**Background**

We are a specialist maker of workholding and gripping equipment, and we sell through automation dealers. Their customers load turned parts into machine tools with a robot or gantry. They need a pneumatic three-jaw parallel gripper that centres a part and holds it either on its outside or in its bore. Dealers do the repairs, so a fitter must be able to change the seals with hand tools. It is a premium product.

**Goals**

- Total grip of 6,340 N at 6.9 bar, both closing and opening.
- Payload of 20 kg.
- Travel of at least 12.5 mm per jaw, completed within 0.5 s.
- Parts centred repeatably within 0.05 mm.
- Fingers up to 152.4 mm long, with up to 1,800 N at the tip of each.
- About one cycle a minute over two shifts.

**Constraints**

- Volume: 250 a year.
- Envelope: within a 205 mm circle with the jaws open, and 105 mm high, without fingers.
- Mass: at most 5.2 kg without fingers.
- Supply: air only, from 1.4 to 6.9 bar. The part must stay held if the supply fails; the cell can carry valves outside the gripper.
- Environment: coolant, chips and hot parts, −20 to 150 °C.
- Mounting: three M8 threads equally spaced on a 133.4 mm circle, with two 6 mm H7 dowel holes opposite each other on the same circle. It must also be possible to bolt the gripper on from the jaw side.
- Fingers: on each jaw, two M8 threads 19 mm apart, and two 6 mm H7 dowel holes 19 mm apart in a row 10.5 mm from the threads.
- Air connections: G1/8 to ISO 228 at the side, or hose-free through the mounting face.
- Both end positions must be readable by the customer's 4 mm round magnetic switches.

---

**What the grip asks of the piston**

Three jaws have to share 6,340 N and arrive at the centre together. Three separate cylinders could make the force: each jaw needs 2,113 N, which at 0.69 MPa is a bore of about 62 mm. But nothing would keep them in step, and I would have to add a linkage to centre the part. One piston on the gripper's axis, driving all three jaws, centres by its nature.

Between piston and jaws I weigh bell cranks against a wedge. A bell crank has a pivot and two sliding ends, so three clearances add up for each jaw. A wedge has one pair of ground faces, pulls as well as pushes, and keeps the same ratio over the whole stroke. I take the wedge: a hub with three inclined hooks, each running in a T-slot in a jaw.

The wedge angle and the bore settle each other. With greased steel I allow a friction of 0.1, which is a friction angle of 5.7°. The grip is then the piston force times (cot(angle + 5.7°) − 0.1), the last term being the jaws' rubbing in their guides. I also take off 120 N for seal drag, an estimate.

- At 45° the factor is 0.72. Closing with 6,340 N would need a bore of about 131 mm. The M8 mounting threads on the 133.4 mm circle reach in to a radius of 62.7 mm, so that bore would cut into them.
- At 37° the factor is 0.98, and the bore comes to 113.6 mm. I choose 114.3 mm.

That gives 7,070 N opening and, with a 28 mm rod taking up area, 6,650 N closing. A piston stroke of 18.9 mm moves each jaw 18.9 × tan 37° = 14.2 mm. A steeper wedge would grip harder but pay in height: at 30° the same jaw travel takes 24.7 mm of piston stroke.

A spring to hold the part when the air fails does not work here. Holding 20 kg by a friction of 0.1, with a factor of two, takes 3,900 N of grip and about 4,000 N at the piston. At 1.4 bar the air gives only 1,440 N and could not push such a spring back. So the gripper is double acting, and the cell must trap the air with check valves.

**Holding a long finger**

The worst case for a guide is a 152.4 mm finger gripping in a bore with the jaws open: 1,800 N × 152.4 mm = 274 N m. The jaw wants to tip its outer end onto whatever closes the channel and its inner end into the roof.

I make the jaw long, 64.9 mm, with two cheeks running beside the slot right to the inner end. It is guided over about 60 mm closed and 46 mm open. As a plain couple, 274 N m over 46 mm is 6 kN at each end. The hook's axial push of 2.4 kN shifts load from roof to floor, so I design for 5 kN on the roof and 7.5 kN at the rim below.

T-shaped guides cut in the body would put 7.5 kN on aluminium lips, and their wear would scrap the most expensive piece. I use plain rectangular channels, 32 × 26 mm, closed by a separate 6 mm plate of hardened 42CrMo4. Two M6 screws stand close beside each jaw near the rim. The load at the rim tips the plate about its inner screws, so each takes 7.5 × 60/47 / 2 = 4.8 kN, against some 10 kN of preload at 12 N m.

The jaws and hub are 16MnCr5, case hardened and ground. The hook works hardest with the jaws closed, when only 5.6 mm of its height bears, or 7.0 mm along the slope. Closing puts about 3,250 N on two flanks 3.5 mm wide: 66 MPa. The hook is 6 mm thick on a 6 mm neck, with 1.5 mm root radii.

**One block of aluminium**

The body holds cylinder, channels and mounting face. It contains about 0.66 litre of metal: 1.9 kg in aluminium, but 5.2 kg in steel, which is the whole mass limit. I take 7075-T6, 146 mm across and 86 mm high. At 250 a year a casting tool would save little, since nearly every face needs machining anyway. The body is turned from bar, drilled and milled, then hard anodised so that the steel jaws can slide on it, and the bore is honed.

The cap, also anodised 7075-T6, closes the cylinder with six M5 screws, each carrying 7,070 / 6 = 1,180 N. It lies 0.3 mm below the three mounting lands, so the adapter rests on the lands alone.

The piston is turned from 7075-T6. Its rim runs 0.3 mm clear of the bore on a bought PTFE-bronze strip. It stops on the cap at one end and on the flange of a turned phosphor-bronze rod bush at the other. The jaws need no stops of their own. A countersunk M10 screw joins piston and rod; closing loads it with 6,650 N on 58 mm², or 115 MPa.

All four seals are catalogue O-rings in FKM, which covers −20 to 150 °C.

**A crowded wall**

Both G1/8 ports sit on one side, 12 mm either side of a mounting thread. The upper one opens the jaws. Its spot face comes very near that thread: a sharp corner would leave 0.4 mm, so I give the corner a 1.5 mm radius, which leaves 1.0 mm. The upper passage is drilled 0.8 mm above the port's axis to stay clear of the piston seal. The lower one is 2.6 mm below its axis and opens into the hone's run-out groove, so air gets under the piston even when it is fully down.

Two small drillings lead from the mounting face into the side ports for hose-free supply. M4 plugs close them until they are wanted. There are no cables in the gripper. Two keyhole grooves beside the ports take the customer's switches, which read a samarium-cobalt magnet in the piston.

For fixing from the jaw side, the M8 tap drills run through into 14 mm wide recesses in the wall, where M6 screws go in.

**Putting it together**

The rod seal and bush go in from the cylinder side and the hub from the jaw side. The piston, with magnets, seal and guide strip fitted, is lowered onto the rod, clocked by a dowel and screwed down. The cap follows. With the gripper turned over, each greased jaw is lowered into its channel and slides along the slope onto its hook. The shield plate closes everything with nine M6 screws and two dowels.

For service the gripper comes off its adapter. Cap, piston and bush then lift out in turn, so all four seals can be reached without touching the jaws. The bush fits its bore closely and lies flat on the floor, with nothing to pull it by, so its flange has three M3 threads between the screws. The bush's own screws, turned into these, press on the floor and lift it 4.3 mm, which frees its 3.7 mm pilot.

**Check against the brief**

- Grip of 6,340 N: to be tested with short fingers. Closing is the weaker way: (6,650 − 120) × 0.98 is about 6,400 N before the finger's tilt adds friction, so the margin is thin, and the steeper wedge called for next must widen it too. Missed with the longest fingers, where I estimate 4,500 to 4,900 N. To reach the brief's 3 × 1,800 = 5,400 N at their tips the wedge must be made steeper than the model's 37° before release, by an angle still to be worked out with the tilt's friction; that costs piston stroke and some mass, and the envelope leaves 13 mm of height for it.
- Payload of 20 kg: met at 6.9 bar with the part hanging at rest. At a friction of 0.1 the factor is 3.2 at rated grip and 2.3 at 4,500 N. Missed at 1.4 bar, where some 1,200 N of grip holds only 12 kg. A heavier part would fall, so the fitting instructions call for a pressure switch in the cell's air circuit, between each check valve and the gripper: with less than 6 bar on the gripping side, the robot must not lift any part and must set down one it already holds (6.9 × 3,900/4,500 = 6.0, a factor of two for 20 kg with the longest fingers). Whether lighter parts, with a lower setting, will do when the supply is low is for the buyer to say. Fast moves and a level axis are to be tested.
- Travel: met, 14.2 mm. Time: 0.38 s at a piston speed of 50 mm/s, more with the steeper wedge's longer stroke; to be tested with real hoses and valves.
- Centring within 0.05 mm: to be tested. The jaws' height play can reach 0.08 mm with tolerances; over 46 mm that becomes 0.27 mm at a long finger's tip, though a given way of gripping takes it up on the same side each time. If it doesn't repeat within the limit, each jaw must be ground to its own channel for less play.
- Long fingers, 1,800 N: missed as grip, as above; as a load, to be tested. The roof sees about 80 MPa if only the last 5 mm of the cheeks bears, and I expect the shield to sag some 0.07 mm.
- Duty, chips and coolant: to be tested. The jaws have no wipers, which is the design's weak spot in a dirty machine. Wipers at the three channel mouths must be drawn before release.
- Envelope: met at 37°, 184 mm over the open jaws' corners and 92 mm high. The height is to be checked with the steeper wedge, as each millimetre of added stroke deepens both the cylinder and the channels.
- Mass: met at 37°. I aim at 4.39 kg; adding up the pieces gives nearer 4.75 kg. That leaves 0.45 kg for the taller body and jaws of the steeper wedge, to be checked once its angle is known.
- Supply from 1.4 bar: 1,350 N closing against 120 N of drag, so it should move; to be tested. Holding on air failure depends on the cell's check valves and on leakage, also to be tested.
- Temperature: met by the seals. Grease, thread lock, labels and the strength of the 7075-T6 are to be tested at 150 °C. Long service at that heat costs the alloy over half its yield strength, so body, cap and piston are first to be worked out with hot values.
- Mounting, finger and air interfaces: met. Three M8 threads and two opposite 6 mm H7 holes lie on a circle of 2 × 66.7 = 133.4 mm, and M6 screws fit from the jaw side. Each jaw has two M8 threads and two 6 mm H7 holes, both 19 mm apart, in rows 20.5 − 10 = 10.5 mm apart. Air enters by G1/8 at the side or through the mounting face. Switch reading, with about 14 mm between magnet and groove, is to be tested. Common switches don't stand 150 °C, so the buyer must say what theirs bear.
- Seal change with hand tools: to be tested. All four seals can be reached, and the bush is jacked out with its own screws.
- Cost: not costed.

design.py (build123d, millimetres) builds the pieces and their assembly, and ends with product, the parts list, where each made piece names the folder of its shop programs. Its other words: bodies: what moves as one, the first standing still; joins: how the copies of a body hold; joints: a tree, each at 0 in the pose drawn; flexible: thin and springy; stops: copies that meet at the end of a range; couples: gears, screws, belts and cables; cables: drawn only; order: each copy with the way it comes from, and how far; show: about six seconds of the product at work; yearly: how many are made in a year; spec: the ratings, loads, sizes and flows of such a product; drives: what moves each axis; tools: tool points with their payload; tolerances: datums, sizes and fits that matter, by piece.

FILE: design.py
"""Pneumatic three-jaw centring gripper: one piston, a triple wedge, three radial jaws."""
from math import cos, radians, sin, tan

from build123d import *


# ---- Drive
BORE_D = 114.3  # H7 as anodised and honed
STROKE = 18.9  # of the piston
WEDGE_ANGLE = 37  # from the axis; gives the rated grip with the friction of greased slides
WEDGE_RATIO = tan(radians(WEDGE_ANGLE))
JAW_STROKE = STROKE * WEDGE_RATIO
PRESSURE = 6.9  # bar
PISTON_NEWTONS, GRIP_NEWTONS = 7070, 6340  # the grip is the sum over the three jaws
FINGER_L, LONG_FINGER_NEWTONS = 152.4, 1800  # the longest finger, and the most that a jaw gives at its tip

# ---- Body. Heights are from its jaw-side face; the ports look along +X.
BODY_D, BODY_H = 146, 86
BODY_R = BODY_D / 2
RIM_CHAMFER, CHAMFER, EDGE, THREAD_LEAD = 0.8, 0.5, 0.3, 0.2
DRILL_ANGLE, REAM_STOCK, REAM_ROOM = 118, 0.2, 1
DOWEL_PRESS = 0.02
OVERCUT = 10  # how far a cut runs on into the air
LEAD, LEAD_ANGLE = 1, 30  # lead-in of bores and ends that pass a seal
LAND_ANGLES = (0, 120, 240)
JAW_ANGLES = (60, 180, 300)
BOLT_R = 66.7
SEAT_D, SEAT_Z = 120, 81.5
LOBE_ANGLE, LAND_CORNER_R = 26, 3.2
FLOOR_Z = 42.5
GALLERY_D, GALLERY_W = 116.7, 2.5  # run-out for the hone, which also leads the air under the piston
ROD_D = 28
ROD_HOLE_D = 28.4
GLAND_D, GLAND_Z, GLAND_W = 32.2, 35.5, 3.3  # the rod seal's room; the same bore centres the bush
BUSH_SCREW_R, BUSH_THREAD_L, BUSH_DRILL_L = 21, 7.5, 9  # M3
CHANNEL_W, CHANNEL_H = 32, 26
HUB_ROOM_Z, HUB_ROOM_L = 34, 50  # as wide as a jaw's slot, so that the roof bears on the whole of its cheeks
POCKET_X, POCKET_W, POCKET_L = 46, 20, 42  # lightening pockets
CORNER_R = 7  # of pockets and hub room
RECESS_W, RECESS_H = 14, 38  # clears an ISO 4762 M6 with its washer, put in from the jaw side
MOUNT_THREAD_L = 16  # M8 for the adapter plate
MOUNT_DOWEL_D, MOUNT_DOWEL_L, MOUNT_DOWEL_CHAMFER = 6, 12, 0.6  # H7 for ISO 8734 pins
MOUNT_DOWEL_ANGLES = (90, 270)
CAP_SCREW_ANGLE = 20
CAP_THREAD_L, CAP_DRILL_L = 13.5, 16.5  # M5
PLATE_THREAD_L, PLATE_DRILL_L = 16.5, 19.5  # M6

# ---- Air: two ISO 228 G1/8 side ports, each with a plugged face port above it
PORT_Y, OPEN_PORT_Z, CLOSE_PORT_Z = 12, 75, 48
PORTS = ((PORT_Y, OPEN_PORT_Z), (-PORT_Y, CLOSE_PORT_Z))
SPOT_FACE_D, SPOT_FACE_X = 19, 70.3
SPOT_FACE_ROOT_R = 1.5  # keeps a wall to the mounting thread; the flat inside it is the fitting's seat of ISO 1179-1
PORT_LEAD = 0.8
PORT_THREAD_L, PORT_DRILL_L = 10.3, 11.7  # to the tap's tip, which leaves the 8.5 of full thread of ISO 1179-1
PASSAGE_D, PASSAGE_L = 3.5, 16
PASSAGE_RISES = (0.8, -2.6)  # off the ports' axes, clear of the piston's seal at the ends of the stroke
FEED_X, FEED_Y = 62, 16.2  # the land round each takes the adapter's 5 x 1 O-ring
FEED_THREAD = (4, 0.7, 3.7)  # M4, formed; the smallest whose drill reaches the lower port
FEED_L = 37  # of the drilling to the lower port
FEED_THREAD_L, PLUG_L, PLUG_SINK = 7, 4, 1

# ---- Keyhole grooves for 4 mm round switches
SWITCH_D, SWITCH_SLOT_W, SWITCH_WINDOW_W = 4.2, 3.2, 4.3
SWITCH_AXES = ((64.4, 22.7), (62.7, 28))
SWITCH_END_Z = 13
SWITCH_WINDOW_Z = 44

# ---- Cap
CAP_T, CAP_GAP = 4.2, 0.2
SPIGOT_L, SPIGOT_PLAY = 4.5, 0.08
CAP_GROOVE_D, CAP_GROOVE_W, CAP_GROOVE_Z = 112, 2, 1.2
CAP_SINK_D = 12

# ---- Shield plate
PLATE_RIM_T, PLATE_CORNER_R = 4.5, 2
PLATE_BEVEL = 1.5  # round the outer face
PLATE_T = PLATE_RIM_T + PLATE_BEVEL
PLATE_SINK_D = 13.8
PLATE_INNER_R, PLATE_SCREW_X, PLATE_SCREW_Y = 26, 60, 21.5  # close beside the jaws, which bear on the plate
PLATE_DOWEL_D, PLATE_DOWEL_L, PLATE_DOWEL_OUT = 4, 8, 2.5
PLATE_DOWEL_X, PLATE_DOWEL_Y = 46, 22
PLATE_DOWEL_HOLE_D, PLATE_DOWEL_HOLE_L = 4.2, 3  # blind, so that the dowels stay in when the body is hot

# ---- Jaw
JAW_PLAY, JAW_SIDE_PLAY = 0.05, 0.08
ANODISE_GROWTH = 0.015  # on each wall of a channel
JAW_W, JAW_H = CHANNEL_W - JAW_SIDE_PLAY - 2 * ANODISE_GROWTH, CHANNEL_H - JAW_PLAY
JAW_FACE_R = 76.4  # closed
JAW_NOSE_R = 11.5  # leaves room to lower a jaw in between the other two
JAW_L = JAW_FACE_R - JAW_NOSE_R
FINGER_PITCH, FINGER_SCREW_Z, FINGER_DOWEL_Z = 19, 10, 20.5
FINGER_DOWEL_D, FINGER_DOWEL_L = 6, 10  # H7 for ISO 8734 pins
FINGER_THREAD_L, FINGER_DRILL_L = 14, 18  # M8
LIP_LEAD, LIP_LEAD_W, LIP_LEAD_L = 0.6, 3.2, 1  # a cut across the slot's mouth that leads the hook in past its lips
LIP_LEAD_SPAN = 15.6  # between the centres of its ends, so that it runs out short of the cheeks

# ---- Wedge hub. An arm's inclined faces are measured square to the slope, from the hook's outer face.
ARM_ANGLES = (0, 120, 240)
HUB_D, HUB_H, HUB_CORE_R = 90, 14, 6.5
VALLEY_L = HUB_H + 0.5
HOOK_X = 35.5  # where the outer face meets the hub's underside
HOOK_W, HOOK_T, NECK_W, NECK_L = 17, 6, 6, 6.5
HOOK_ROOT_R, SLOT_ROOT_R = 1.5, 0.5  # at the neck and in the corners of a jaw's slot, clear of the flanks that bear
HOOK_PLAY, HOOK_SIDE_GAP, NOSE_GAP = 0.04, 0.5, 0.4
HOOK_LEAD, HOOK_LEAD_ANGLE = 0.5, 20  # on the end that enters the jaw
SLOT_W, THROAT_W = HOOK_W + 2 * HOOK_SIDE_GAP, NECK_W + 2 * (HOOK_ROOT_R + HOOK_SIDE_GAP)
HUB_Z = STROKE + 0.5  # underside with the jaws closed
ROD_PLAY = 0.04
RELIEF_D, RELIEF_W, RELIEF_RAMP, RELIEF_ROOT_R = 27, 2, 1, 0.8
ROD_THREAD_L, ROD_DRILL_L = 20.5, 24  # M10
JOINT_GROOVE_R, JOINT_GROOVE_W, JOINT_GROOVE_L = 7.2, 2, 1.15  # in the rod's end, for the seal round the piston screw
KEY_D, KEY_L, KEY_OUT, KEY_R = 3, 6, 2, 10.9  # dowel in the rod's end, which clocks the piston once the socket has centred it

# ---- Rod bush: its pilot closes the rod seal's room, and its flange stops the piston
FLANGE_D, FLANGE_T = 52, 4
BUSH_PLAY, BUSH_SINK_D = 0.03, 7.1
PILOT_L = FLOOR_Z - GLAND_Z - GLAND_W

# ---- Piston: alike at every 120 degrees, so that it and the hub work whichever way they go in
PISTON_D, PISTON_CHAMFER = 113.7, 1.3  # the rim runs clear of the bore; the chamfer uncovers the upper passage
SKIRT_D, SKIRT_L = 54, 2.7  # the underside is hollowed over the bush's flange
PISTON_Z = FLOOR_Z + FLANGE_T + STROKE - SKIRT_L  # underside with the jaws closed
PISTON_H = SEAT_Z - SPIGOT_L - PISTON_Z
BOSS_D, BOSS_H = 46, 1  # stops on the cap
SOCKET_L = 4
SOCKET_Z = SKIRT_L + SOCKET_L
BAND_T, BAND_W, BAND_GAP, BAND_PLAY = 1.55, 3.9, 4, 0.06  # guide ring of PTFE-bronze strip; its gap takes up the growth when hot
BAND_GROOVE_D, BAND_GROOVE_W, BAND_GROOVE_Z = BORE_D - 2 * BAND_T, 4, 1.2
PISTON_GROOVE_D, PISTON_GROOVE_W, PISTON_GROOVE_Z = 108.3, 4.3, 6.7
PISTON_HOLE_D, PISTON_SINK_D = 10.5, 23.2
KEY_HOLE_D, KEY_HOLE_L = 3.2, 2.5
PULL_R, PULL_THREAD_L, PULL_DRILL_L = 36, 7, 9  # M5, in line with the dowel holes, to hold, turn and pull the piston by
MAGNET_D, MAGNET_H, MAGNET_R, MAGNET_ANGLE = 12, 8, 46, 21.5  # one of the three faces the switch grooves
MAGNET_SEAT_D, MAGNET_SEAT_L = 12.1, 8.5
HUB_L = PISTON_Z + SOCKET_Z - HUB_Z

# ---- Blank labels: length, height, middle angle, lower edge
LABEL_T, LABEL_CORNER_R = 0.1, 2
MAKER_LABEL = (50, 22, 47, 55.5)
TYPE_LABEL = (45, 22, -23, 56.5)

# ---- Standard parts. Threads: major diameter, pitch, tap drill. O-rings: bore, cord.
M3, M5, M6, M8, M10 = (3, 0.5, 2.5), (5, 0.8, 4.2), (6, 1, 5), (8, 1.25, 6.8), (10, 1.5, 8.5)
G18 = (9.73, 0.907, 8.8)
M3_CLEAR_D, M3_HEAD_D, M3_L = 3.4, 6.72, 10
M5_CLEAR_D, M5_HEAD_D, M5_L = 5.5, 11.2, 16
M6_CLEAR_D, M6_HEAD_D, M6_L = 6.6, 13.44, 20
M10_HEAD_D, M10_L = 22.4, 25
PISTON_RING, ROD_RING, CAP_RING, JOINT_RING = (107.5, 3.5), (28, 2.5), (111, 1.5), (13, 1.5)

FACING = 210  # the way the ports look as the gripper stands


def polar(radius, angle, side=0):
    """The point at this radius and angle, moved sideways to the left."""
    c, s = cos(radians(angle)), sin(radians(angle))
    return radius * c - side * s, radius * s + side * c


MOUNT_HOLES = [polar(BOLT_R, a) for a in LAND_ANGLES]
MOUNT_DOWELS = [polar(BOLT_R, a) for a in MOUNT_DOWEL_ANGLES]
CAP_SCREWS = [polar(BOLT_R, a + s * CAP_SCREW_ANGLE) for a in JAW_ANGLES for s in (-1, 1)]
PLATE_SCREWS = [polar(PLATE_INNER_R, a) for a in LAND_ANGLES] + [
    polar(PLATE_SCREW_X, a, s * PLATE_SCREW_Y) for a in JAW_ANGLES for s in (-1, 1)]
PLATE_DOWELS = [polar(PLATE_DOWEL_X, a, PLATE_DOWEL_Y) for a in JAW_ANGLES[:2]]
BUSH_SCREWS = [polar(BUSH_SCREW_R, a) for a in LAND_ANGLES]
BUSH_JACKS = [polar(BUSH_SCREW_R, a) for a in JAW_ANGLES]  # threads in which the bush's own screws lift it off the floor
FEEDS = ((FEED_X, FEED_Y), (FEED_X, -FEED_Y))
FEED_DEPTHS = (BODY_H - OPEN_PORT_Z, FEED_L)
LEAD_R = LEAD * tan(radians(LEAD_ANGLE))
UP, DOWN = (Align.CENTER, Align.CENTER, Align.MIN), (Align.CENTER, Align.CENTER, Align.MAX)


def on_top(points, z):
    return Locations(*[(x, y, z) for x, y in points])


def underneath(points, z=0):
    return Locations(*[Location((x, y, z), (180, 0, 0)) for x, y in points])


def drill_point(d):
    return d / 2 / tan(radians(DRILL_ANGLE / 2))


def drilled_hole(d, depth):
    Hole(d / 2, depth)
    with Locations((0, 0, -depth)):
        Cone(0, d / 2, drill_point(d), align=DOWN, mode=Mode.SUBTRACT)


def tapped_hole(thread, thread_l, drill_l, lead=THREAD_LEAD):
    """A thread at its major diameter with a chamfered mouth, and the tap drill beyond it."""
    d, _, drill = thread
    CounterSinkHole(d / 2, d / 2 + lead, thread_l, 90)
    drilled_hole(drill, drill_l)


def reamed_hole(d, depth, lead=EDGE, lead_angle=90):
    """A dowel hole, with its pilot drill running on beyond the reamer."""
    CounterSinkHole(d / 2, d / 2 + lead, depth, lead_angle)
    drilled_hole(d - REAM_STOCK, depth + REAM_ROOM)


def chamfered_hole(d, depth):
    CounterSinkHole(d / 2, d / 2 + EDGE, depth, 90)


def half_section(*points):
    """A turned piece's outline as (radius, height)."""
    with BuildSketch(Plane.XZ) as section:
        Polygon(*points, align=None)
    return section.sketch


def lobed_outline(gap, outer_r):
    """A disc with three lobes: the cap's seat, or with a gap the cap."""
    disc_r = SEAT_D / 2 - gap
    apex = gap / sin(radians(LOBE_ANGLE))
    flare = BODY_D * tan(radians(LOBE_ANGLE))
    with BuildSketch() as outline:
        Circle(disc_r)
        for angle in JAW_ANGLES:
            Polygon((apex, 0), (apex + BODY_D, -flare), (apex + BODY_D, flare), align=None, rotation=angle)
        Circle(outer_r, mode=Mode.INTERSECT)
        fillet([v for v in outline.vertices() if abs(Vector(v).length - disc_r) < 0.01], LAND_CORNER_R + gap)
    return outline.sketch


def recess_outline():
    """The three screw recesses, open to the wall."""
    with BuildSketch() as outline:
        with PolarLocations(BOLT_R + RECESS_W / 2, len(LAND_ANGLES), LAND_ANGLES[0]):
            SlotCenterToCenter(RECESS_W, RECESS_W)
    return outline.sketch


def spot_face():
    """The round-cornered cut that seats a port's fitting."""
    with BuildPart() as cut:
        Cylinder(SPOT_FACE_D / 2, OVERCUT, align=UP)
        fillet(cut.edges().sort_by(Axis.Z)[0], SPOT_FACE_ROOT_R)
    return cut.part


def switch_window():
    """The round-ended, round-bottomed cut at a groove's lower end."""
    length = SWITCH_WINDOW_Z + SWITCH_WINDOW_W / 2 - SWITCH_END_Z
    with BuildPart() as window:
        with BuildSketch(Plane.XZ):
            with Locations((0, length / 2)):
                SlotOverall(length, SWITCH_WINDOW_W, rotation=90)
            split(bisect_by=Plane.YZ, keep=Keep.BOTTOM)
        revolve(axis=Axis.Z)
        with BuildSketch(Plane.YZ):
            with Locations((0, length / 2)):
                SlotOverall(length, SWITCH_WINDOW_W, rotation=90)
        extrude(amount=OVERCUT)
    return window.part


def slope_plane(x, z, angle=0):
    """Across a hook: X runs sideways, Y out of the hook's outer face, Z along the slope."""
    along = (sin(radians(WEDGE_ANGLE)), 0, cos(radians(WEDGE_ANGLE)))
    return Plane(Rot(0, 0, angle) * Plane((x, 0, z), x_dir=(0, -1, 0), z_dir=along).location)


def make_body():
    bore_r, seat_r = BORE_D / 2, SEAT_D / 2
    with BuildPart() as body:
        # Turned blank: cap seat, cylinder, bore for the bush and the rod seal
        revolve(half_section(
            (ROD_HOLE_D / 2, 0), (BODY_R - EDGE, 0), (BODY_R, EDGE), (BODY_R, BODY_H - RIM_CHAMFER),
            (BODY_R - RIM_CHAMFER, BODY_H), (seat_r, BODY_H), (seat_r, SEAT_Z), (bore_r + LEAD_R, SEAT_Z), (bore_r, SEAT_Z - LEAD),
            (bore_r, FLOOR_Z + GALLERY_W), (GALLERY_D / 2, FLOOR_Z + GALLERY_W), (GALLERY_D / 2, FLOOR_Z),
            (GLAND_D / 2 + LEAD_R, FLOOR_Z), (GLAND_D / 2, FLOOR_Z - LEAD), (GLAND_D / 2, GLAND_Z), (ROD_HOLE_D / 2, GLAND_Z)), Axis.Z)
        with on_top(BUSH_SCREWS, FLOOR_Z):
            tapped_hole(M3, BUSH_THREAD_L, BUSH_DRILL_L)

        # Mounting face
        extrude(Plane.XY.offset(SEAT_Z) * lobed_outline(0, BODY_R + OVERCUT), BODY_H, mode=Mode.SUBTRACT)
        chamfer([e for e in body.edges().group_by(Axis.Z)[-1] if (e @ 0.5 - Vector(0, 0, BODY_H)).length < BODY_R - 2 * RIM_CHAMFER], EDGE)
        with on_top(CAP_SCREWS, SEAT_Z):
            tapped_hole(M5, CAP_THREAD_L, CAP_DRILL_L)
        with on_top(MOUNT_HOLES, BODY_H):
            tapped_hole(M8, MOUNT_THREAD_L, BODY_H - RECESS_H + 1)
        with on_top(MOUNT_DOWELS, BODY_H):
            reamed_hole(MOUNT_DOWEL_D, MOUNT_DOWEL_L, MOUNT_DOWEL_CHAMFER)

        # Jaw side: channels, room for the hub, pockets, recesses
        half = CHANNEL_W / 2
        for angle in JAW_ANGLES:
            with BuildSketch(Plane.YZ.rotated((0, 0, angle))):
                Polygon((half + EDGE, 0), (half, EDGE), (half, CHANNEL_H), (-half, CHANNEL_H), (-half, EDGE), (-half - EDGE, 0), align=None)
            extrude(amount=BODY_D, dir=(*polar(1, angle), 0), mode=Mode.SUBTRACT)
        with BuildSketch():
            with PolarLocations(HUB_ROOM_L / 2, len(JAW_ANGLES), JAW_ANGLES[0]):
                RectangleRounded(HUB_ROOM_L, SLOT_W, CORNER_R)
        extrude(amount=HUB_ROOM_Z, mode=Mode.SUBTRACT)
        roof = body.faces().filter_by(Plane.XY).filter_by_position(Axis.Z, CHANNEL_H - EDGE, CHANNEL_H + EDGE)[0]
        chamfer(roof.inner_wires()[0].edges(), EDGE)
        with BuildSketch():
            with PolarLocations(POCKET_X, len(LAND_ANGLES), LAND_ANGLES[0]):
                RectangleRounded(POCKET_W, POCKET_L, CORNER_R)
        extrude(amount=HUB_ROOM_Z, mode=Mode.SUBTRACT)
        extrude(recess_outline(), RECESS_H, mode=Mode.SUBTRACT)
        with underneath(PLATE_SCREWS):
            tapped_hole(M6, PLATE_THREAD_L, PLATE_DRILL_L)
        with underneath(PLATE_DOWELS):
            reamed_hole(PLATE_DOWEL_D - DOWEL_PRESS, PLATE_DOWEL_L - PLATE_DOWEL_OUT)

        # Side ports, their passages into the bore, and the face ports
        for (y, z), rise, feed, depth in zip(PORTS, PASSAGE_RISES, FEEDS, FEED_DEPTHS):
            with Locations(Location((SPOT_FACE_X, y, z), (0, 90, 0))):
                add(spot_face(), mode=Mode.SUBTRACT)
                CounterSinkHole(G18[0] / 2, G18[0] / 2 + PORT_LEAD, PORT_THREAD_L, 90)
                Cylinder(G18[2] / 2, PORT_DRILL_L, align=DOWN, mode=Mode.SUBTRACT)
            with Locations(Location((SPOT_FACE_X, y, z + rise), (0, 90, 0))):
                Cylinder(PASSAGE_D / 2, PASSAGE_L, align=DOWN, mode=Mode.SUBTRACT)
            with on_top([feed], BODY_H):
                tapped_hole(FEED_THREAD, FEED_THREAD_L, depth)

        # Switch grooves, wider at the lower end so that a switch drops in from the side
        with BuildSketch(Plane.XY.offset(SWITCH_WINDOW_Z)):
            with Locations(*SWITCH_AXES):
                Circle(SWITCH_D / 2)
                Rectangle(OVERCUT, SWITCH_SLOT_W, align=(Align.MIN, Align.CENTER))
        extrude(amount=BODY_H, mode=Mode.SUBTRACT)
        with on_top(SWITCH_AXES, SWITCH_END_Z):
            add(switch_window(), mode=Mode.SUBTRACT)
    return body.part


def make_cap():
    """Origin in the face that lies on the body's seat."""
    spigot_r, groove_r = (BORE_D - SPIGOT_PLAY) / 2, CAP_GROOVE_D / 2
    groove_top, groove_bottom = -CAP_GROOVE_Z, -CAP_GROOVE_Z - CAP_GROOVE_W
    with BuildPart() as cap:
        extrude(lobed_outline(CAP_GAP, BODY_R), CAP_T)
        revolve(half_section(
            (0, -SPIGOT_L), (spigot_r - CHAMFER, -SPIGOT_L), (spigot_r, CHAMFER - SPIGOT_L), (spigot_r, groove_bottom),
            (groove_r, groove_bottom), (groove_r, groove_top), (spigot_r, groove_top), (spigot_r, 0), (0, 0)), Axis.Z)
        with on_top(CAP_SCREWS, CAP_T):
            CounterSinkHole(M5_CLEAR_D / 2, CAP_SINK_D / 2, OVERCUT, 90)
    return cap.part


def make_shield_plate():
    """Origin in the outer face."""
    with BuildPart() as plate:
        with BuildSketch() as outline:
            Circle(BODY_R)
            add(recess_outline(), mode=Mode.SUBTRACT)
            fillet([v for v in outline.vertices() if Vector(v).length > BODY_R - 0.01], PLATE_CORNER_R)
        extrude(amount=PLATE_T)
        chamfer(plate.edges().group_by(Axis.Z)[0], PLATE_BEVEL)
        with underneath(PLATE_SCREWS):
            CounterSinkHole(M6_CLEAR_D / 2, PLATE_SINK_D / 2, OVERCUT, 90)
        with on_top(PLATE_DOWELS, PLATE_T):
            chamfered_hole(PLATE_DOWEL_HOLE_D, PLATE_DOWEL_HOLE_L)
    return plate.part


JAW_HOOK = (HOOK_X - JAW_FACE_R, HUB_Z - JAW_PLAY / 2)  # the hook's lower outer edge in the jaw's X and Z
SLOPE_COS = cos(radians(WEDGE_ANGLE))
LIP_X = JAW_HOOK[0] + (JAW_H - JAW_HOOK[1]) * WEDGE_RATIO - (HOOK_T + HOOK_PLAY / 2) / SLOPE_COS  # where the lips' flanks meet the top
LIP_LEAD_X = LIP_X - LIP_LEAD + LIP_LEAD_W / 2
HOOK_LEAD_X = HOOK_X - HOOK_LEAD / SLOPE_COS


def make_jaw():
    """Origin at the middle of the finger face's lower edge; the jaw opens along +X."""
    with BuildPart() as jaw:
        Box(JAW_L, JAW_W, JAW_H, align=(Align.MAX, Align.CENTER, Align.MIN))
        chamfer(jaw.edges().filter_by(Plane.XY) + jaw.edges().filter_by(Axis.Z).group_by(Axis.X)[-1], EDGE)

        # Inclined T-slot and room for the hub's arm, between two cheeks that guide the jaw over its whole length
        lips = HOOK_T + NECK_L - NOSE_GAP
        with BuildSketch(slope_plane(*JAW_HOOK)):
            with Locations((0, -HOOK_T / 2)):
                RectangleRounded(SLOT_W + 2 * SLOT_ROOT_R, HOOK_T + HOOK_PLAY, SLOT_ROOT_R)
            with Locations((0, -lips)):
                Rectangle(THROAT_W, NECK_L, align=(Align.CENTER, Align.MIN))
                Rectangle(SLOT_W, JAW_H, align=(Align.CENTER, Align.MAX))
        extrude(amount=JAW_L, both=True, mode=Mode.SUBTRACT)
        with BuildSketch(Plane.XY.offset(JAW_H)):
            with Locations((LIP_LEAD_X, 0)):
                SlotCenterToCenter(LIP_LEAD_SPAN, LIP_LEAD_W, rotation=90)
        extrude(amount=-LIP_LEAD_L, mode=Mode.SUBTRACT)

        # Finger face
        with Locations(*[Location((0, s * FINGER_PITCH / 2, FINGER_SCREW_Z), (0, 90, 0)) for s in (-1, 1)]):
            tapped_hole(M8, FINGER_THREAD_L, FINGER_DRILL_L)
        with Locations(*[Location((0, s * FINGER_PITCH / 2, FINGER_DOWEL_Z), (0, 90, 0)) for s in (-1, 1)]):
            reamed_hole(FINGER_DOWEL_D, FINGER_DOWEL_L)
    return jaw.part


def make_wedge_hub():
    """Origin in the underside; the first arm lies along +X."""
    rod_r = (ROD_D - ROD_PLAY) / 2
    with BuildPart() as hub:
        # Disc, and rod with a rounded relief at its root
        revolve(half_section(
            (0, 0), (HUB_D / 2, 0), (HUB_D / 2, HUB_H), (RELIEF_D / 2, HUB_H), (RELIEF_D / 2, HUB_H + RELIEF_W - RELIEF_RAMP),
            (rod_r, HUB_H + RELIEF_W), (rod_r, HUB_L - LEAD), (rod_r - LEAD_R, HUB_L), (0, HUB_L)), Axis.Z)
        fillet(hub.edges().filter_by(GeomType.CIRCLE).group_by(Axis.Z)[1].sort_by(SortBy.RADIUS)[0], RELIEF_ROOT_R)

        # Valleys between three arms
        with BuildSketch() as valleys:
            Circle(HUB_D)
            with PolarLocations(HUB_D / 2, len(ARM_ANGLES)):
                Rectangle(HUB_D, HOOK_W, mode=Mode.SUBTRACT)
            fillet([v for v in valleys.vertices() if Vector(v).length < HOOK_W], HUB_CORE_R)
        extrude(amount=VALLEY_L, mode=Mode.SUBTRACT)

        # On each arm the hook's outer face with its lead-in, and a round-cornered groove behind it on either side
        ramp_x, ramp_z = polar(HOOK_T, 90 - WEDGE_ANGLE - HOOK_LEAD_ANGLE)
        for angle in ARM_ANGLES:
            with BuildSketch(slope_plane(HOOK_X, 0, angle)):
                Rectangle(2 * HOOK_W, HUB_H, align=(Align.CENTER, Align.MIN))
                with Locations(*[(s * (NECK_W + HOOK_W / 2) / 2, -HOOK_T - NECK_L / 2) for s in (-1, 1)]):
                    RectangleRounded(HOOK_W / 2, NECK_L, HOOK_ROOT_R)
            extrude(amount=HUB_D / 2, both=True, mode=Mode.SUBTRACT)
            with BuildSketch(Plane.XZ.rotated((0, 0, angle))):
                Polygon((HOOK_LEAD_X, 0), (HOOK_LEAD_X + ramp_x, 0), (HOOK_LEAD_X + ramp_x, ramp_z), align=None)
            extrude(amount=HOOK_W, both=True, mode=Mode.SUBTRACT)

        # The rod's end: thread, seal groove, dowel hole
        with on_top([(0, 0)], HUB_L):
            tapped_hole(M10, ROD_THREAD_L, ROD_DRILL_L)
        with BuildSketch(Plane.XY.offset(HUB_L)):
            Circle(JOINT_GROOVE_R + JOINT_GROOVE_W / 2)
            Circle(JOINT_GROOVE_R - JOINT_GROOVE_W / 2, mode=Mode.SUBTRACT)
        extrude(amount=-JOINT_GROOVE_L, mode=Mode.SUBTRACT)
        with on_top([(KEY_R, 0)], HUB_L):
            reamed_hole(KEY_D - DOWEL_PRESS, KEY_L - KEY_OUT)
    return hub.part


PISTON_KEYS = [polar(KEY_R, a) for a in JAW_ANGLES]
PULL_HOLES = [polar(PULL_R, a) for a in JAW_ANGLES]
MAGNETS = [polar(MAGNET_R, a + MAGNET_ANGLE) for a in LAND_ANGLES]
RIM_H = PISTON_H - BOSS_H


def make_piston():
    """Origin in the underside."""
    rim_r = PISTON_D / 2

    def groove(d, z, width):
        return (rim_r, z), (d / 2, z), (d / 2, z + width), (rim_r, z + width)

    with BuildPart() as piston:
        revolve(half_section(
            (SKIRT_D / 2 + CHAMFER, 0), (rim_r - EDGE, 0), (rim_r, EDGE),
            *groove(BAND_GROOVE_D, BAND_GROOVE_Z, BAND_GROOVE_W), *groove(PISTON_GROOVE_D, PISTON_GROOVE_Z, PISTON_GROOVE_W),
            (rim_r, RIM_H - PISTON_CHAMFER), (rim_r - PISTON_CHAMFER, RIM_H), (BOSS_D / 2 + BOSS_H, RIM_H), (BOSS_D / 2, PISTON_H),
            (0, PISTON_H), (0, SOCKET_Z), (ROD_D / 2, SOCKET_Z), (ROD_D / 2, SKIRT_L + CHAMFER), (ROD_D / 2 + CHAMFER, SKIRT_L),
            (SKIRT_D / 2, SKIRT_L), (SKIRT_D / 2, CHAMFER)), Axis.Z)
        with on_top([(0, 0)], PISTON_H):
            CounterSinkHole(PISTON_HOLE_D / 2, PISTON_SINK_D / 2, PISTON_H, 90)
        with on_top(MAGNETS, RIM_H):
            chamfered_hole(MAGNET_SEAT_D, MAGNET_SEAT_L)
        with on_top(PULL_HOLES, RIM_H):
            tapped_hole(M5, PULL_THREAD_L, PULL_DRILL_L)
        with underneath(PISTON_KEYS, SOCKET_Z):
            CounterSinkHole(KEY_HOLE_D / 2, KEY_HOLE_D / 2 + EDGE, KEY_HOLE_L, DRILL_ANGLE)
            drilled_hole(KEY_HOLE_D, KEY_HOLE_L)
    return piston.part


def make_rod_bush():
    """Origin in the face that lies on the cylinder's floor."""
    inner_r, pilot_r, flange_r = ROD_D / 2, (GLAND_D - BUSH_PLAY) / 2, FLANGE_D / 2
    with BuildPart() as bush:
        revolve(half_section(
            (inner_r + EDGE, -PILOT_L), (pilot_r - EDGE, -PILOT_L), (pilot_r, EDGE - PILOT_L), (pilot_r, 0),
            (flange_r - EDGE, 0), (flange_r, EDGE), (flange_r, FLANGE_T - EDGE), (flange_r - EDGE, FLANGE_T),
            (inner_r + EDGE, FLANGE_T), (inner_r, FLANGE_T - EDGE), (inner_r, EDGE - PILOT_L)), Axis.Z)
        with on_top(BUSH_SCREWS, FLANGE_T):
            CounterSinkHole(M3_CLEAR_D / 2, BUSH_SINK_D / 2, OVERCUT, 90)
        with on_top(BUSH_JACKS, FLANGE_T):
            CounterSinkHole(M3[0] / 2, M3[0] / 2 + THREAD_LEAD, OVERCUT, 90)
    return bush.part


def make_label(length, height):
    """Blank film as it lies on the wall, about +X."""
    with BuildPart() as label:
        Cylinder(BODY_R + LABEL_T, height, align=UP)
        Cylinder(BODY_R, height, align=UP, mode=Mode.SUBTRACT)
        with BuildSketch(Plane.YZ):
            RectangleRounded(BODY_D * sin(length / BODY_D), height, LABEL_CORNER_R, align=(Align.CENTER, Align.MIN))
        extrude(amount=BODY_D, mode=Mode.INTERSECT)
    return label.part


def make_countersunk_screw(d, head_d, length, key, key_depth):
    """ISO 10642."""
    with BuildPart() as screw:
        revolve(half_section((0, -length), (0.4 * d, -length), (d / 2, 0.1 * d - length), (d / 2, (d - head_d) / 2),
                             (head_d / 2, 0), (0, 0)), Axis.Z)
        with BuildSketch():
            RegularPolygon(key / 2, 6, major_radius=False)
        extrude(amount=-key_depth, mode=Mode.SUBTRACT)
    return screw.part


def make_port_plug():
    """ISO 4026 M4."""
    with BuildPart() as plug:
        Cylinder(FEED_THREAD[0] / 2, PLUG_L, align=DOWN)
        chamfer(plug.edges().sort_by(Axis.Z)[0], 0.5)
        with BuildSketch():
            RegularPolygon(1, 6, major_radius=False)
        extrude(amount=-1.5, mode=Mode.SUBTRACT)
    return plug.part


def make_pin(d, length, edge):
    """A dowel or a disc magnet."""
    with BuildPart() as pin:
        Cylinder(d / 2, length, align=UP)
        chamfer(pin.edges().filter_by(GeomType.CIRCLE), edge)
    return pin.part


def make_o_ring(bore, cord):
    with BuildPart() as ring:
        Torus((bore + cord) / 2, cord / 2)
    return ring.part


def make_guide_ring():
    """Strip as it lies in its groove, with a gap between its ends."""
    with BuildPart() as ring:
        with BuildSketch():
            Circle((BORE_D - BAND_PLAY) / 2)
            Circle(BAND_GROOVE_D / 2, mode=Mode.SUBTRACT)
            Rectangle(BORE_D, BAND_GAP, align=(Align.MAX, Align.CENTER), mode=Mode.SUBTRACT)
        extrude(amount=BAND_W / 2, both=True)
    return ring.part


def place(x=0, y=0, z=0, turn=0):
    """From the body's own axes to the standing gripper."""
    return Rot(0, 0, FACING) * Pos(x, y, PLATE_T + z) * Rot(0, 0, turn)


def point(x=0, y=0, z=0):
    return list(place(x, y, z).position)


def outward(angle):
    return [*polar(1, FACING + angle), 0]

if __name__ == "__main__":
    jaw = make_jaw()
    m3_screw = make_countersunk_screw(M3[0], M3_HEAD_D, M3_L, 2, 1.3)
    m5_screw = make_countersunk_screw(M5[0], M5_HEAD_D, M5_L, 3, 2.2)
    m6_screw = make_countersunk_screw(M6[0], M6_HEAD_D, M6_L, 4, 2.6)
    magnet = make_pin(MAGNET_D, MAGNET_H, 0.15)
    plate_dowel = make_pin(PLATE_DOWEL_D, PLATE_DOWEL_L, 0.4)
    plug = make_port_plug()
    bush_screw_z = FLOOR_Z + FLANGE_T - (BUSH_SINK_D - M3_HEAD_D) / 2
    cap_screw_z = SEAT_Z + CAP_T - (CAP_SINK_D - M5_HEAD_D) / 2
    plate_screw_z = (PLATE_SINK_D - M6_HEAD_D) / 2 - PLATE_T
    piston_screw_z = PISTON_Z + PISTON_H - (PISTON_SINK_D - M10_HEAD_D) / 2
    assembly = Compound(children=[
        place() * make_body(),  # Body-1
        place(z=SEAT_Z) * make_cap(),  # Cap-1
        place(z=-PLATE_T) * make_shield_plate(),  # Shield plate-1
        *[place(*polar(JAW_FACE_R, a), JAW_PLAY / 2, a) * jaw for a in JAW_ANGLES],  # Jaw
        place(z=HUB_Z, turn=JAW_ANGLES[0]) * make_wedge_hub(),  # Wedge hub-1
        place(z=PISTON_Z) * make_piston(),  # Piston-1
        place(z=FLOOR_Z) * make_rod_bush(),  # Rod bush-1
        place(z=PISTON_Z + PISTON_GROOVE_Z + PISTON_GROOVE_W / 2) * make_o_ring(*PISTON_RING),  # Piston seal-1
        place(z=GLAND_Z + GLAND_W / 2) * make_o_ring(*ROD_RING),  # Rod seal-1
        place(z=SEAT_Z - CAP_GROOVE_Z - CAP_GROOVE_W / 2) * make_o_ring(*CAP_RING),  # Cap seal-1
        place(z=HUB_Z + HUB_L - JOINT_GROOVE_L / 2) * make_o_ring(*JOINT_RING),  # Rod end seal-1
        place(z=PISTON_Z + BAND_GROOVE_Z + BAND_GROOVE_W / 2) * make_guide_ring(),  # Piston guide ring-1
        *[place(x, y, PISTON_Z + RIM_H - MAGNET_SEAT_L) * magnet for x, y in MAGNETS],  # Magnet
        place(*PISTON_KEYS[0], HUB_Z + HUB_L + KEY_OUT - KEY_L) * make_pin(KEY_D, KEY_L, 0.3),  # Piston dowel-1
        place(z=piston_screw_z) * make_countersunk_screw(M10[0], M10_HEAD_D, M10_L, 6, 4.4),  # Piston screw, thread lock-1
        *[place(x, y, bush_screw_z) * m3_screw for x, y in BUSH_SCREWS],  # Bush screw, thread lock
        *[place(x, y, cap_screw_z) * m5_screw for x, y in CAP_SCREWS],  # Cap screw, thread lock
        *[place(x, y, plate_screw_z) * Rot(180, 0, 0) * m6_screw for x, y in PLATE_SCREWS],  # Shield screw, thread lock
        *[place(x, y, -PLATE_DOWEL_OUT) * plate_dowel for x, y in PLATE_DOWELS],  # Shield dowel
        *[place(x, y, BODY_H - PLUG_SINK) * plug for x, y in FEEDS],  # Port plug
        place(z=MAKER_LABEL[3], turn=MAKER_LABEL[2]) * make_label(*MAKER_LABEL[:2]),  # Maker label-1
        place(z=TYPE_LABEL[3], turn=TYPE_LABEL[2]) * make_label(*TYPE_LABEL[:2]),  # Type label-1
    ])

BUSH_SCREW_COPIES = [f"Bush screw, thread lock-{k + 1}" for k in range(len(BUSH_SCREWS))]
CAP_SCREW_COPIES = [f"Cap screw, thread lock-{k + 1}" for k in range(len(CAP_SCREWS))]
SHIELD_SCREW_COPIES = [f"Shield screw, thread lock-{k + 1}" for k in range(len(PLATE_SCREWS))]
MAGNET_COPIES = [f"Magnet-{k + 1}" for k in range(len(MAGNETS))]
JAWS = [(f"jaw {k + 1}", f"Jaw-{k + 1}", angle) for k, angle in enumerate(JAW_ANGLES)]


def jaw_path(angle):
    """From a closed jaw's place: down its hook until it is free, then straight out of its channel."""
    drop = CHANNEL_H - HUB_Z + CHAMFER
    return [[*polar(-drop * WEDGE_RATIO, FACING + angle), -drop], [0, 0, -CHANNEL_H]]


def wedge_faces(plane, behind, along):
    """Points on the outer face and the two flanks of a hook or slot, which lie this far behind the plane."""
    flank_y = (HOOK_W + THROAT_W) / 4
    return [list(plane.from_local_coords((y, -depth, along))) for y, depth in ((0, behind[0]), (flank_y, behind[1]), (-flank_y, behind[1]))]


def o_ring(size):
    return {"bought": "ORING {}x{}".format(*size), "material": "rubber FKM", "finish": "black rubber"}


product = {
    "name": "Pneumatic three-jaw parallel gripper",
    "yearly": 250,
    "pieces": {
        "Body": {"folder": "body", "material": "aluminium 7075-T6", "finish": "#898062 anodised aluminium"},
        "Cap": {"folder": "cap", "material": "aluminium 7075-T6", "finish": "#918c71 anodised aluminium"},
        "Shield plate": {"folder": "shield_plate", "material": "alloy steel 42CrMo4", "finish": "blackened steel"},
        "Jaw": {"folder": "jaw", "material": "case-hardening steel 16MnCr5", "finish": "steel"},
        "Wedge hub": {"folder": "wedge_hub", "material": "case-hardening steel 16MnCr5", "finish": "steel"},
        "Piston": {"folder": "piston", "material": "aluminium 7075-T6", "finish": "aluminium"},
        "Rod bush": {"folder": "rod_bush", "material": "phosphor bronze", "finish": "bronze"},
        "Piston seal": o_ring(PISTON_RING),
        "Rod seal": o_ring(ROD_RING),
        "Cap seal": o_ring(CAP_RING),
        "Rod end seal": o_ring(JOINT_RING),
        "Piston guide ring": {"bought": f"PTFE-bronze guide strip for a groove of {BAND_GROOVE_W} x {BAND_T}, cut to length", "material": "PTFE",
                              "finish": "#6b5236 plastic", "grams": 6.4, "flexible": True},
        "Magnet": {"bought": f"MAGNET {MAGNET_D}x{MAGNET_H}", "material": "samarium cobalt"},
        "Piston dowel": {"bought": f"ISO2338 {KEY_D}x{KEY_L}"},
        "Piston screw, thread lock": {"bought": f"ISO10642 M10x{M10_L}", "finish": "blackened steel"},
        "Bush screw, thread lock": {"bought": f"ISO10642 M3x{M3_L}", "finish": "blackened steel"},
        "Cap screw, thread lock": {"bought": f"ISO10642 M5x{M5_L}", "finish": "blackened steel"},
        "Shield screw, thread lock": {"bought": f"ISO10642 M6x{M6_L}", "finish": "blackened steel"},
        "Shield dowel": {"bought": f"ISO2338 {PLATE_DOWEL_D}x{PLATE_DOWEL_L}"},
        "Port plug": {"bought": f"ISO4026 M4x{PLUG_L}", "finish": "blackened steel"},
        "Maker label": {"bought": "self-adhesive label {} x {}".format(*MAKER_LABEL), "material": "PET", "finish": "#dcdcdc plastic", "grams": 0.15},
        "Type label": {"bought": "self-adhesive label {} x {}".format(*TYPE_LABEL), "material": "PET", "finish": "white plastic", "grams": 0.14},
    },
    "bodies": {
        "housing": ["Body-1"],
        "piston": ["Piston-1", "Wedge hub-1", "Piston seal-1", "Piston guide ring-1", "Rod end seal-1", *MAGNET_COPIES,
                   "Piston dowel-1", "Piston screw, thread lock-1"],
        **{name: [copy] for name, copy, _ in JAWS},
    },
    "joins": [
        ["Piston dowel-1", "Wedge hub-1", "press"],
        ["Shield dowel-1", "Body-1", "press"],
        ["Shield dowel-2", "Body-1", "press"],
        *[[copy, "Piston-1", "glue"] for copy in MAGNET_COPIES],  # heat-cured epoxy
        ["Port plug-1", "Body-1", "glue"],  # thread sealant, which also locks the plugs
        ["Port plug-2", "Body-1", "glue"],
        ["Maker label-1", "Body-1", "glue"],
        ["Type label-1", "Body-1", "glue"],
    ],
    # Guides, hooks and seals are greased. The jaws have no stops of their own: the piston ends their travel.
    "joints": [
        {"name": "piston", "type": "slide", "on": "housing", "moves": "piston", "at": point(z=FLOOR_Z),
         "axis": [0, 0, -1], "range": [0, STROKE]},
        *[{"name": name, "type": "slide", "on": "housing", "moves": name, "at": point(*polar(HUB_ROOM_L, angle), CHANNEL_H / 2),
           "axis": outward(angle), "range": [0, JAW_STROKE]} for name, _, angle in JAWS],
    ],
    # Each couple is a hook that slides in an inclined T-slot and drives both ways; there are no teeth
    "couples": [{"follows": name, "drive": "piston", "ratio": WEDGE_RATIO, "between": [copy, "Wedge hub-1"]}
                for name, copy, _ in JAWS],
    "stops": [
        {"joint": "piston", "at": 0, "between": ["Piston-1", "Cap-1"]},
        {"joint": "piston", "at": STROKE, "between": ["Piston-1", "Rod bush-1"]},
    ],
    # The force is that of opening at full pressure; closing gives 6650 N, as the rod takes up area
    "drives": [{"joint": "piston", "by": ["Body-1", "Piston-1"], "rated": PISTON_NEWTONS, "peak": PISTON_NEWTONS, "speed": 50}],
    # The work hangs on this axis below the shield, in the user's fingers on the three jaws; the shield carries none of it directly
    "tools": [{"on": "Shield plate-1", "at": [0, 0, 0], "payload_kg": 20}],
    # Supply: air only, 1.4 to 6.9 bar from the cell's 5/2 valve, 194 cm3 a stroke. The upper port opens the jaws, the lower one closes them.
    # There is no electric rail, board or lead: hoses, the check valves that keep the grip at a stop, their pressure switches and the two 24 V position switches are the cell's.
    "cables": [],
    # The O-rings are stretched or folded into their grooves, and the guide ring is wrapped round its own, not pushed on straight
    "order": [
        {"put": ["Body-1"]},
        {"put": ["Rod seal-1"], "from": [0, 0, 1], "travel": 60},
        {"put": ["Rod bush-1"], "from": [0, 0, 1], "travel": 60},
        {"put": BUSH_SCREW_COPIES, "from": [0, 0, 1], "travel": 60},
        {"group": "wedge", "steps": [
            {"put": ["Wedge hub-1"]},
            {"put": ["Piston dowel-1"], "from": [0, 0, 1], "travel": 15}]},
        {"put": ["@wedge"], "from": [0, 0, -1], "travel": 80},
        {"put": ["Rod end seal-1"], "from": [0, 0, 1], "travel": 25},
        {"group": "piston", "steps": [
            {"put": ["Piston-1"]},
            {"put": MAGNET_COPIES, "from": [0, 0, 1], "travel": 15},
            {"put": ["Piston seal-1"], "from": [0, 0, 1], "travel": 15},
            {"put": ["Piston guide ring-1"], "from": [0, 0, -1], "travel": 15}]},
        {"put": ["@piston"], "from": [0, 0, 1], "travel": 40},
        {"put": ["Piston screw, thread lock-1"], "from": [0, 0, 1], "travel": 45},
        {"group": "cap", "steps": [
            {"put": ["Cap-1"]},
            {"put": ["Cap seal-1"], "from": [0, 0, -1], "travel": 10}]},
        {"put": ["@cap"], "from": [0, 0, 1], "travel": 20},
        {"put": CAP_SCREW_COPIES, "from": [0, 0, 1], "travel": 25},
        {"put": ["Port plug-1", "Port plug-2"], "from": [0, 0, 1], "travel": 15},
        # Jaw side up, piston on the cap: each jaw is lowered into its channel, slides onto its hook and lies there
        {"put": ["Shield dowel-1", "Shield dowel-2"], "from": [0, 0, -1], "travel": 15},
        *[{"put": [copy], "path": jaw_path(angle)} for _, copy, angle in JAWS],
        {"put": ["Shield plate-1"], "from": [0, 0, -1], "travel": 15},
        {"put": SHIELD_SCREW_COPIES, "from": [0, 0, -1], "travel": 30},  # class 10.9, to 12 N m
        {"put": ["Maker label-1"], "from": outward(MAKER_LABEL[2]), "travel": 20},
        {"put": ["Type label-1"], "from": outward(TYPE_LABEL[2]), "travel": 20},
    ],
    "show": [
        {"move": {"piston": STROKE}, "seconds": 1.2},  # open
        {"move": {"piston": STROKE}, "seconds": 0.5},
        {"move": {"piston": STROKE / 4}, "seconds": 1},  # grip
        {"move": {"piston": STROKE / 4}, "seconds": 0.8},
        {"move": {"piston": STROKE}, "seconds": 1},  # release
        {"move": {"piston": STROKE}, "seconds": 0.4},
        {"move": {"piston": 0}, "seconds": 1.2},  # close
    ],
    "tolerances": {
        # Jaw-side face and channels are cut in one set-up, so that a jaw keeps 0.02 to 0.08 of play under the shield
        "Body": {"general": "ISO 2768-mK",
                 "datums": [[POCKET_X, POCKET_L / 2 + 5, 0], [0, GLAND_D / 2, FLOOR_Z - PILOT_L / 2], [*MOUNT_DOWELS[0], BODY_H - 3]],
                 "features": [{"at": [0, BORE_D / 2, PISTON_Z], "size": "H7", "position": 0.02, "ra": 0.4},
                              {"at": [0, GLAND_D / 2, FLOOR_Z - PILOT_L / 2], "size": "H7", "ra": 0.8},
                              {"at": [0, BORE_D / 3, FLOOR_Z], "place": 0.1}, {"at": [*polar(BOLT_R, JAW_ANGLES[0]), SEAT_Z], "place": 0.1},
                              {"at": [BOLT_R, -MOUNT_DOWEL_D, BODY_H], "place": 0.1}, {"at": [*polar(HOOK_X, JAW_ANGLES[0]), HUB_ROOM_Z], "place": 0.1},
                              *[{"at": [x, y, BODY_H - 3], "size": "H7", "position": 0.04} for x, y in MOUNT_DOWELS],
                              *[{"at": [*polar(HUB_ROOM_L, a, s * CHANNEL_W / 2), CHANNEL_H / 2], "place": 0.02} for a in JAW_ANGLES for s in (-1, 1)],
                              {"at": [*polar(BOLT_R, JAW_ANGLES[0]), CHANNEL_H], "place": 0.02, "ra": 0.8}]},  # the roof of all three channels
        "Cap": {"general": "ISO 2768-mK", "datums": [[*polar(BOLT_R, JAW_ANGLES[0]), 0], [0, (BORE_D - SPIGOT_PLAY) / 2, -CAP_GROOVE_Z / 2]],
                "features": [{"at": [0, (BORE_D - SPIGOT_PLAY) / 2, -CAP_GROOVE_Z / 2], "size": "h8"},
                             {"at": [0, CAP_GROOVE_D / 2, -CAP_GROOVE_Z - CAP_GROOVE_W / 2], "size": "h8", "ra": 1.6},
                             {"at": [0, 0, -SPIGOT_L], "place": 0.05}]},
        "Shield plate": {"general": "ISO 2768-mK", "datums": [[0, 0, PLATE_T]], "features": [{"at": [0, 0, 0], "place": 0.05}]},
        "Rod bush": {"general": "ISO 2768-mK", "datums": [[0, BUSH_SCREW_R, 0], [0, (GLAND_D - BUSH_PLAY) / 2, -PILOT_L / 2]],
                     "features": [{"at": [0, (GLAND_D - BUSH_PLAY) / 2, -PILOT_L / 2], "size": "js7"},
                                  {"at": [0, ROD_D / 2, 0], "size": "H7", "position": 0.02, "ra": 0.8},
                                  {"at": [0, BUSH_SCREW_R, FLANGE_T], "place": 0.05}]},
        "Piston": {"general": "ISO 2768-mK", "datums": [[0, KEY_R, SOCKET_Z], [0, ROD_D / 2, SOCKET_Z - SOCKET_L / 2]],
                   "features": [{"at": [0, ROD_D / 2, SOCKET_Z - SOCKET_L / 2], "size": "H7"}, {"at": [0, KEY_R, SOCKET_Z], "place": 0.02, "ra": 0.8},
                                {"at": [0, PISTON_D / 2, (BAND_GROOVE_Z + BAND_GROOVE_W + PISTON_GROOVE_Z) / 2], "size": "h9"},
                                {"at": [0, BAND_GROOVE_D / 2, BAND_GROOVE_Z + BAND_GROOVE_W / 2], "size": "h8", "position": 0.03},
                                {"at": [0, PISTON_GROOVE_D / 2, PISTON_GROOVE_Z + PISTON_GROOVE_W / 2], "size": "h8", "ra": 1.6},
                                {"at": [0, BUSH_SCREW_R, SKIRT_L], "place": 0.05}, {"at": [0, BUSH_SCREW_R, PISTON_H], "place": 0.05}]},
        # The ground wedge faces keep 0.02 to 0.06 of play, and the three finger faces within 0.03 of their common radius
        "Wedge hub": {"general": "ISO 2768-mK", "datums": [[0, KEY_R, HUB_L], [0, (ROD_D - ROD_PLAY) / 2, HUB_L / 2], [HUB_D / 6, HOOK_W / 2, HUB_H / 2]],
                      "features": [{"at": [0, (ROD_D - ROD_PLAY) / 2, HUB_L / 2], "size": "h6", "ra": 0.2},
                                   {"at": [0, 0, 0], "place": 0.1}, {"at": [HUB_D / 4, 0, HUB_H], "place": 0.1},
                                   {"at": [0, JOINT_GROOVE_R, HUB_L - JOINT_GROOVE_L], "place": 0.05, "ra": 1.6},
                                   {"at": [KEY_R, 0, HUB_L - KEY_OUT], "size": [0, DOWEL_PRESS], "position": 0.1},
                                   *[{"at": at, "place": 0.005, "ra": 0.4}
                                     for a in ARM_ANGLES for at in wedge_faces(slope_plane(HOOK_X, 0, a), (0, HOOK_T), HUB_H / 2)]]},
        "Jaw": {"general": "ISO 2768-mK", "datums": [[-FINGER_DRILL_L, 0, 0], [-FINGER_DRILL_L, -JAW_W / 2, JAW_H / 2], [0, 0, JAW_H / 2]],
                "features": [{"at": [-FINGER_DRILL_L, JAW_W / 2, JAW_H / 2], "place": 0.01}, {"at": [-FINGER_DRILL_L, 0, JAW_H], "place": 0.01, "ra": 0.4},
                             *[{"at": at, "place": 0.005, "ra": 0.4}
                               for at in wedge_faces(slope_plane(*JAW_HOOK), (-HOOK_PLAY / 2, HOOK_T + HOOK_PLAY / 2), -JAW_H / 2)],
                             *[{"at": [-3, s * FINGER_PITCH / 2, FINGER_DOWEL_Z], "size": "H7", "position": 0.04} for s in (-1, 1)]]},
    },
    "spec": {
        "grams": 4390,
        "size": [None, None, PLATE_T + BODY_H],
        "celsius": [-20, 150],  # the range of the FKM seals
        "mates": [["Body-1", "G1/8"], ["Body-1", "M8"], ["Body-1", f"PCD {2 * BOLT_R}"], *[[copy, "M8"] for _, copy, _ in JAWS]],
        # The whole piston force stands against the grip of all three jaws; each jaw has a third of both
        "work": [{"drive": "piston", "by": "fluid", "out": name, "travel": JAW_STROKE, "newtons": GRIP_NEWTONS, "rated": PISTON_NEWTONS}
                 for name, _, _ in JAWS],
        # The longest fingers, gripping in a bore, tilt each jaw by 270 N m: 7.5 kN on the shield's rim and 5 kN on the channel's roof
        "loads": [{"in": "Body-1", "bar": PRESSURE}, {"in": "Cap-1", "bar": PRESSURE},
                  *[{"joint": name, "newtons": GRIP_NEWTONS / len(JAWS)} for name, _, _ in JAWS],
                  *[{"on": copy, "newtons": LONG_FINGER_NEWTONS, "way": outward(angle + 180),
                     "at": point(*polar(JAW_FACE_R, angle), CHANNEL_H / 2 - FINGER_L)} for _, copy, angle in JAWS]],
        "flows": [
            {"of": "air", "bar": PRESSURE, "in": point(SPOT_FACE_X - 2, PORT_Y, OPEN_PORT_Z), "out": point(BORE_D / 3, 0, OPEN_PORT_Z),
             "open": {"piston": STROKE}, "bore": 3},
            {"of": "air", "bar": PRESSURE, "in": point(SPOT_FACE_X - 2, -PORT_Y, CLOSE_PORT_Z), "out": point(BORE_D / 3, 0, CLOSE_PORT_Z),
             "open": {"piston": 0}, "bore": 3},
        ],
    },
}
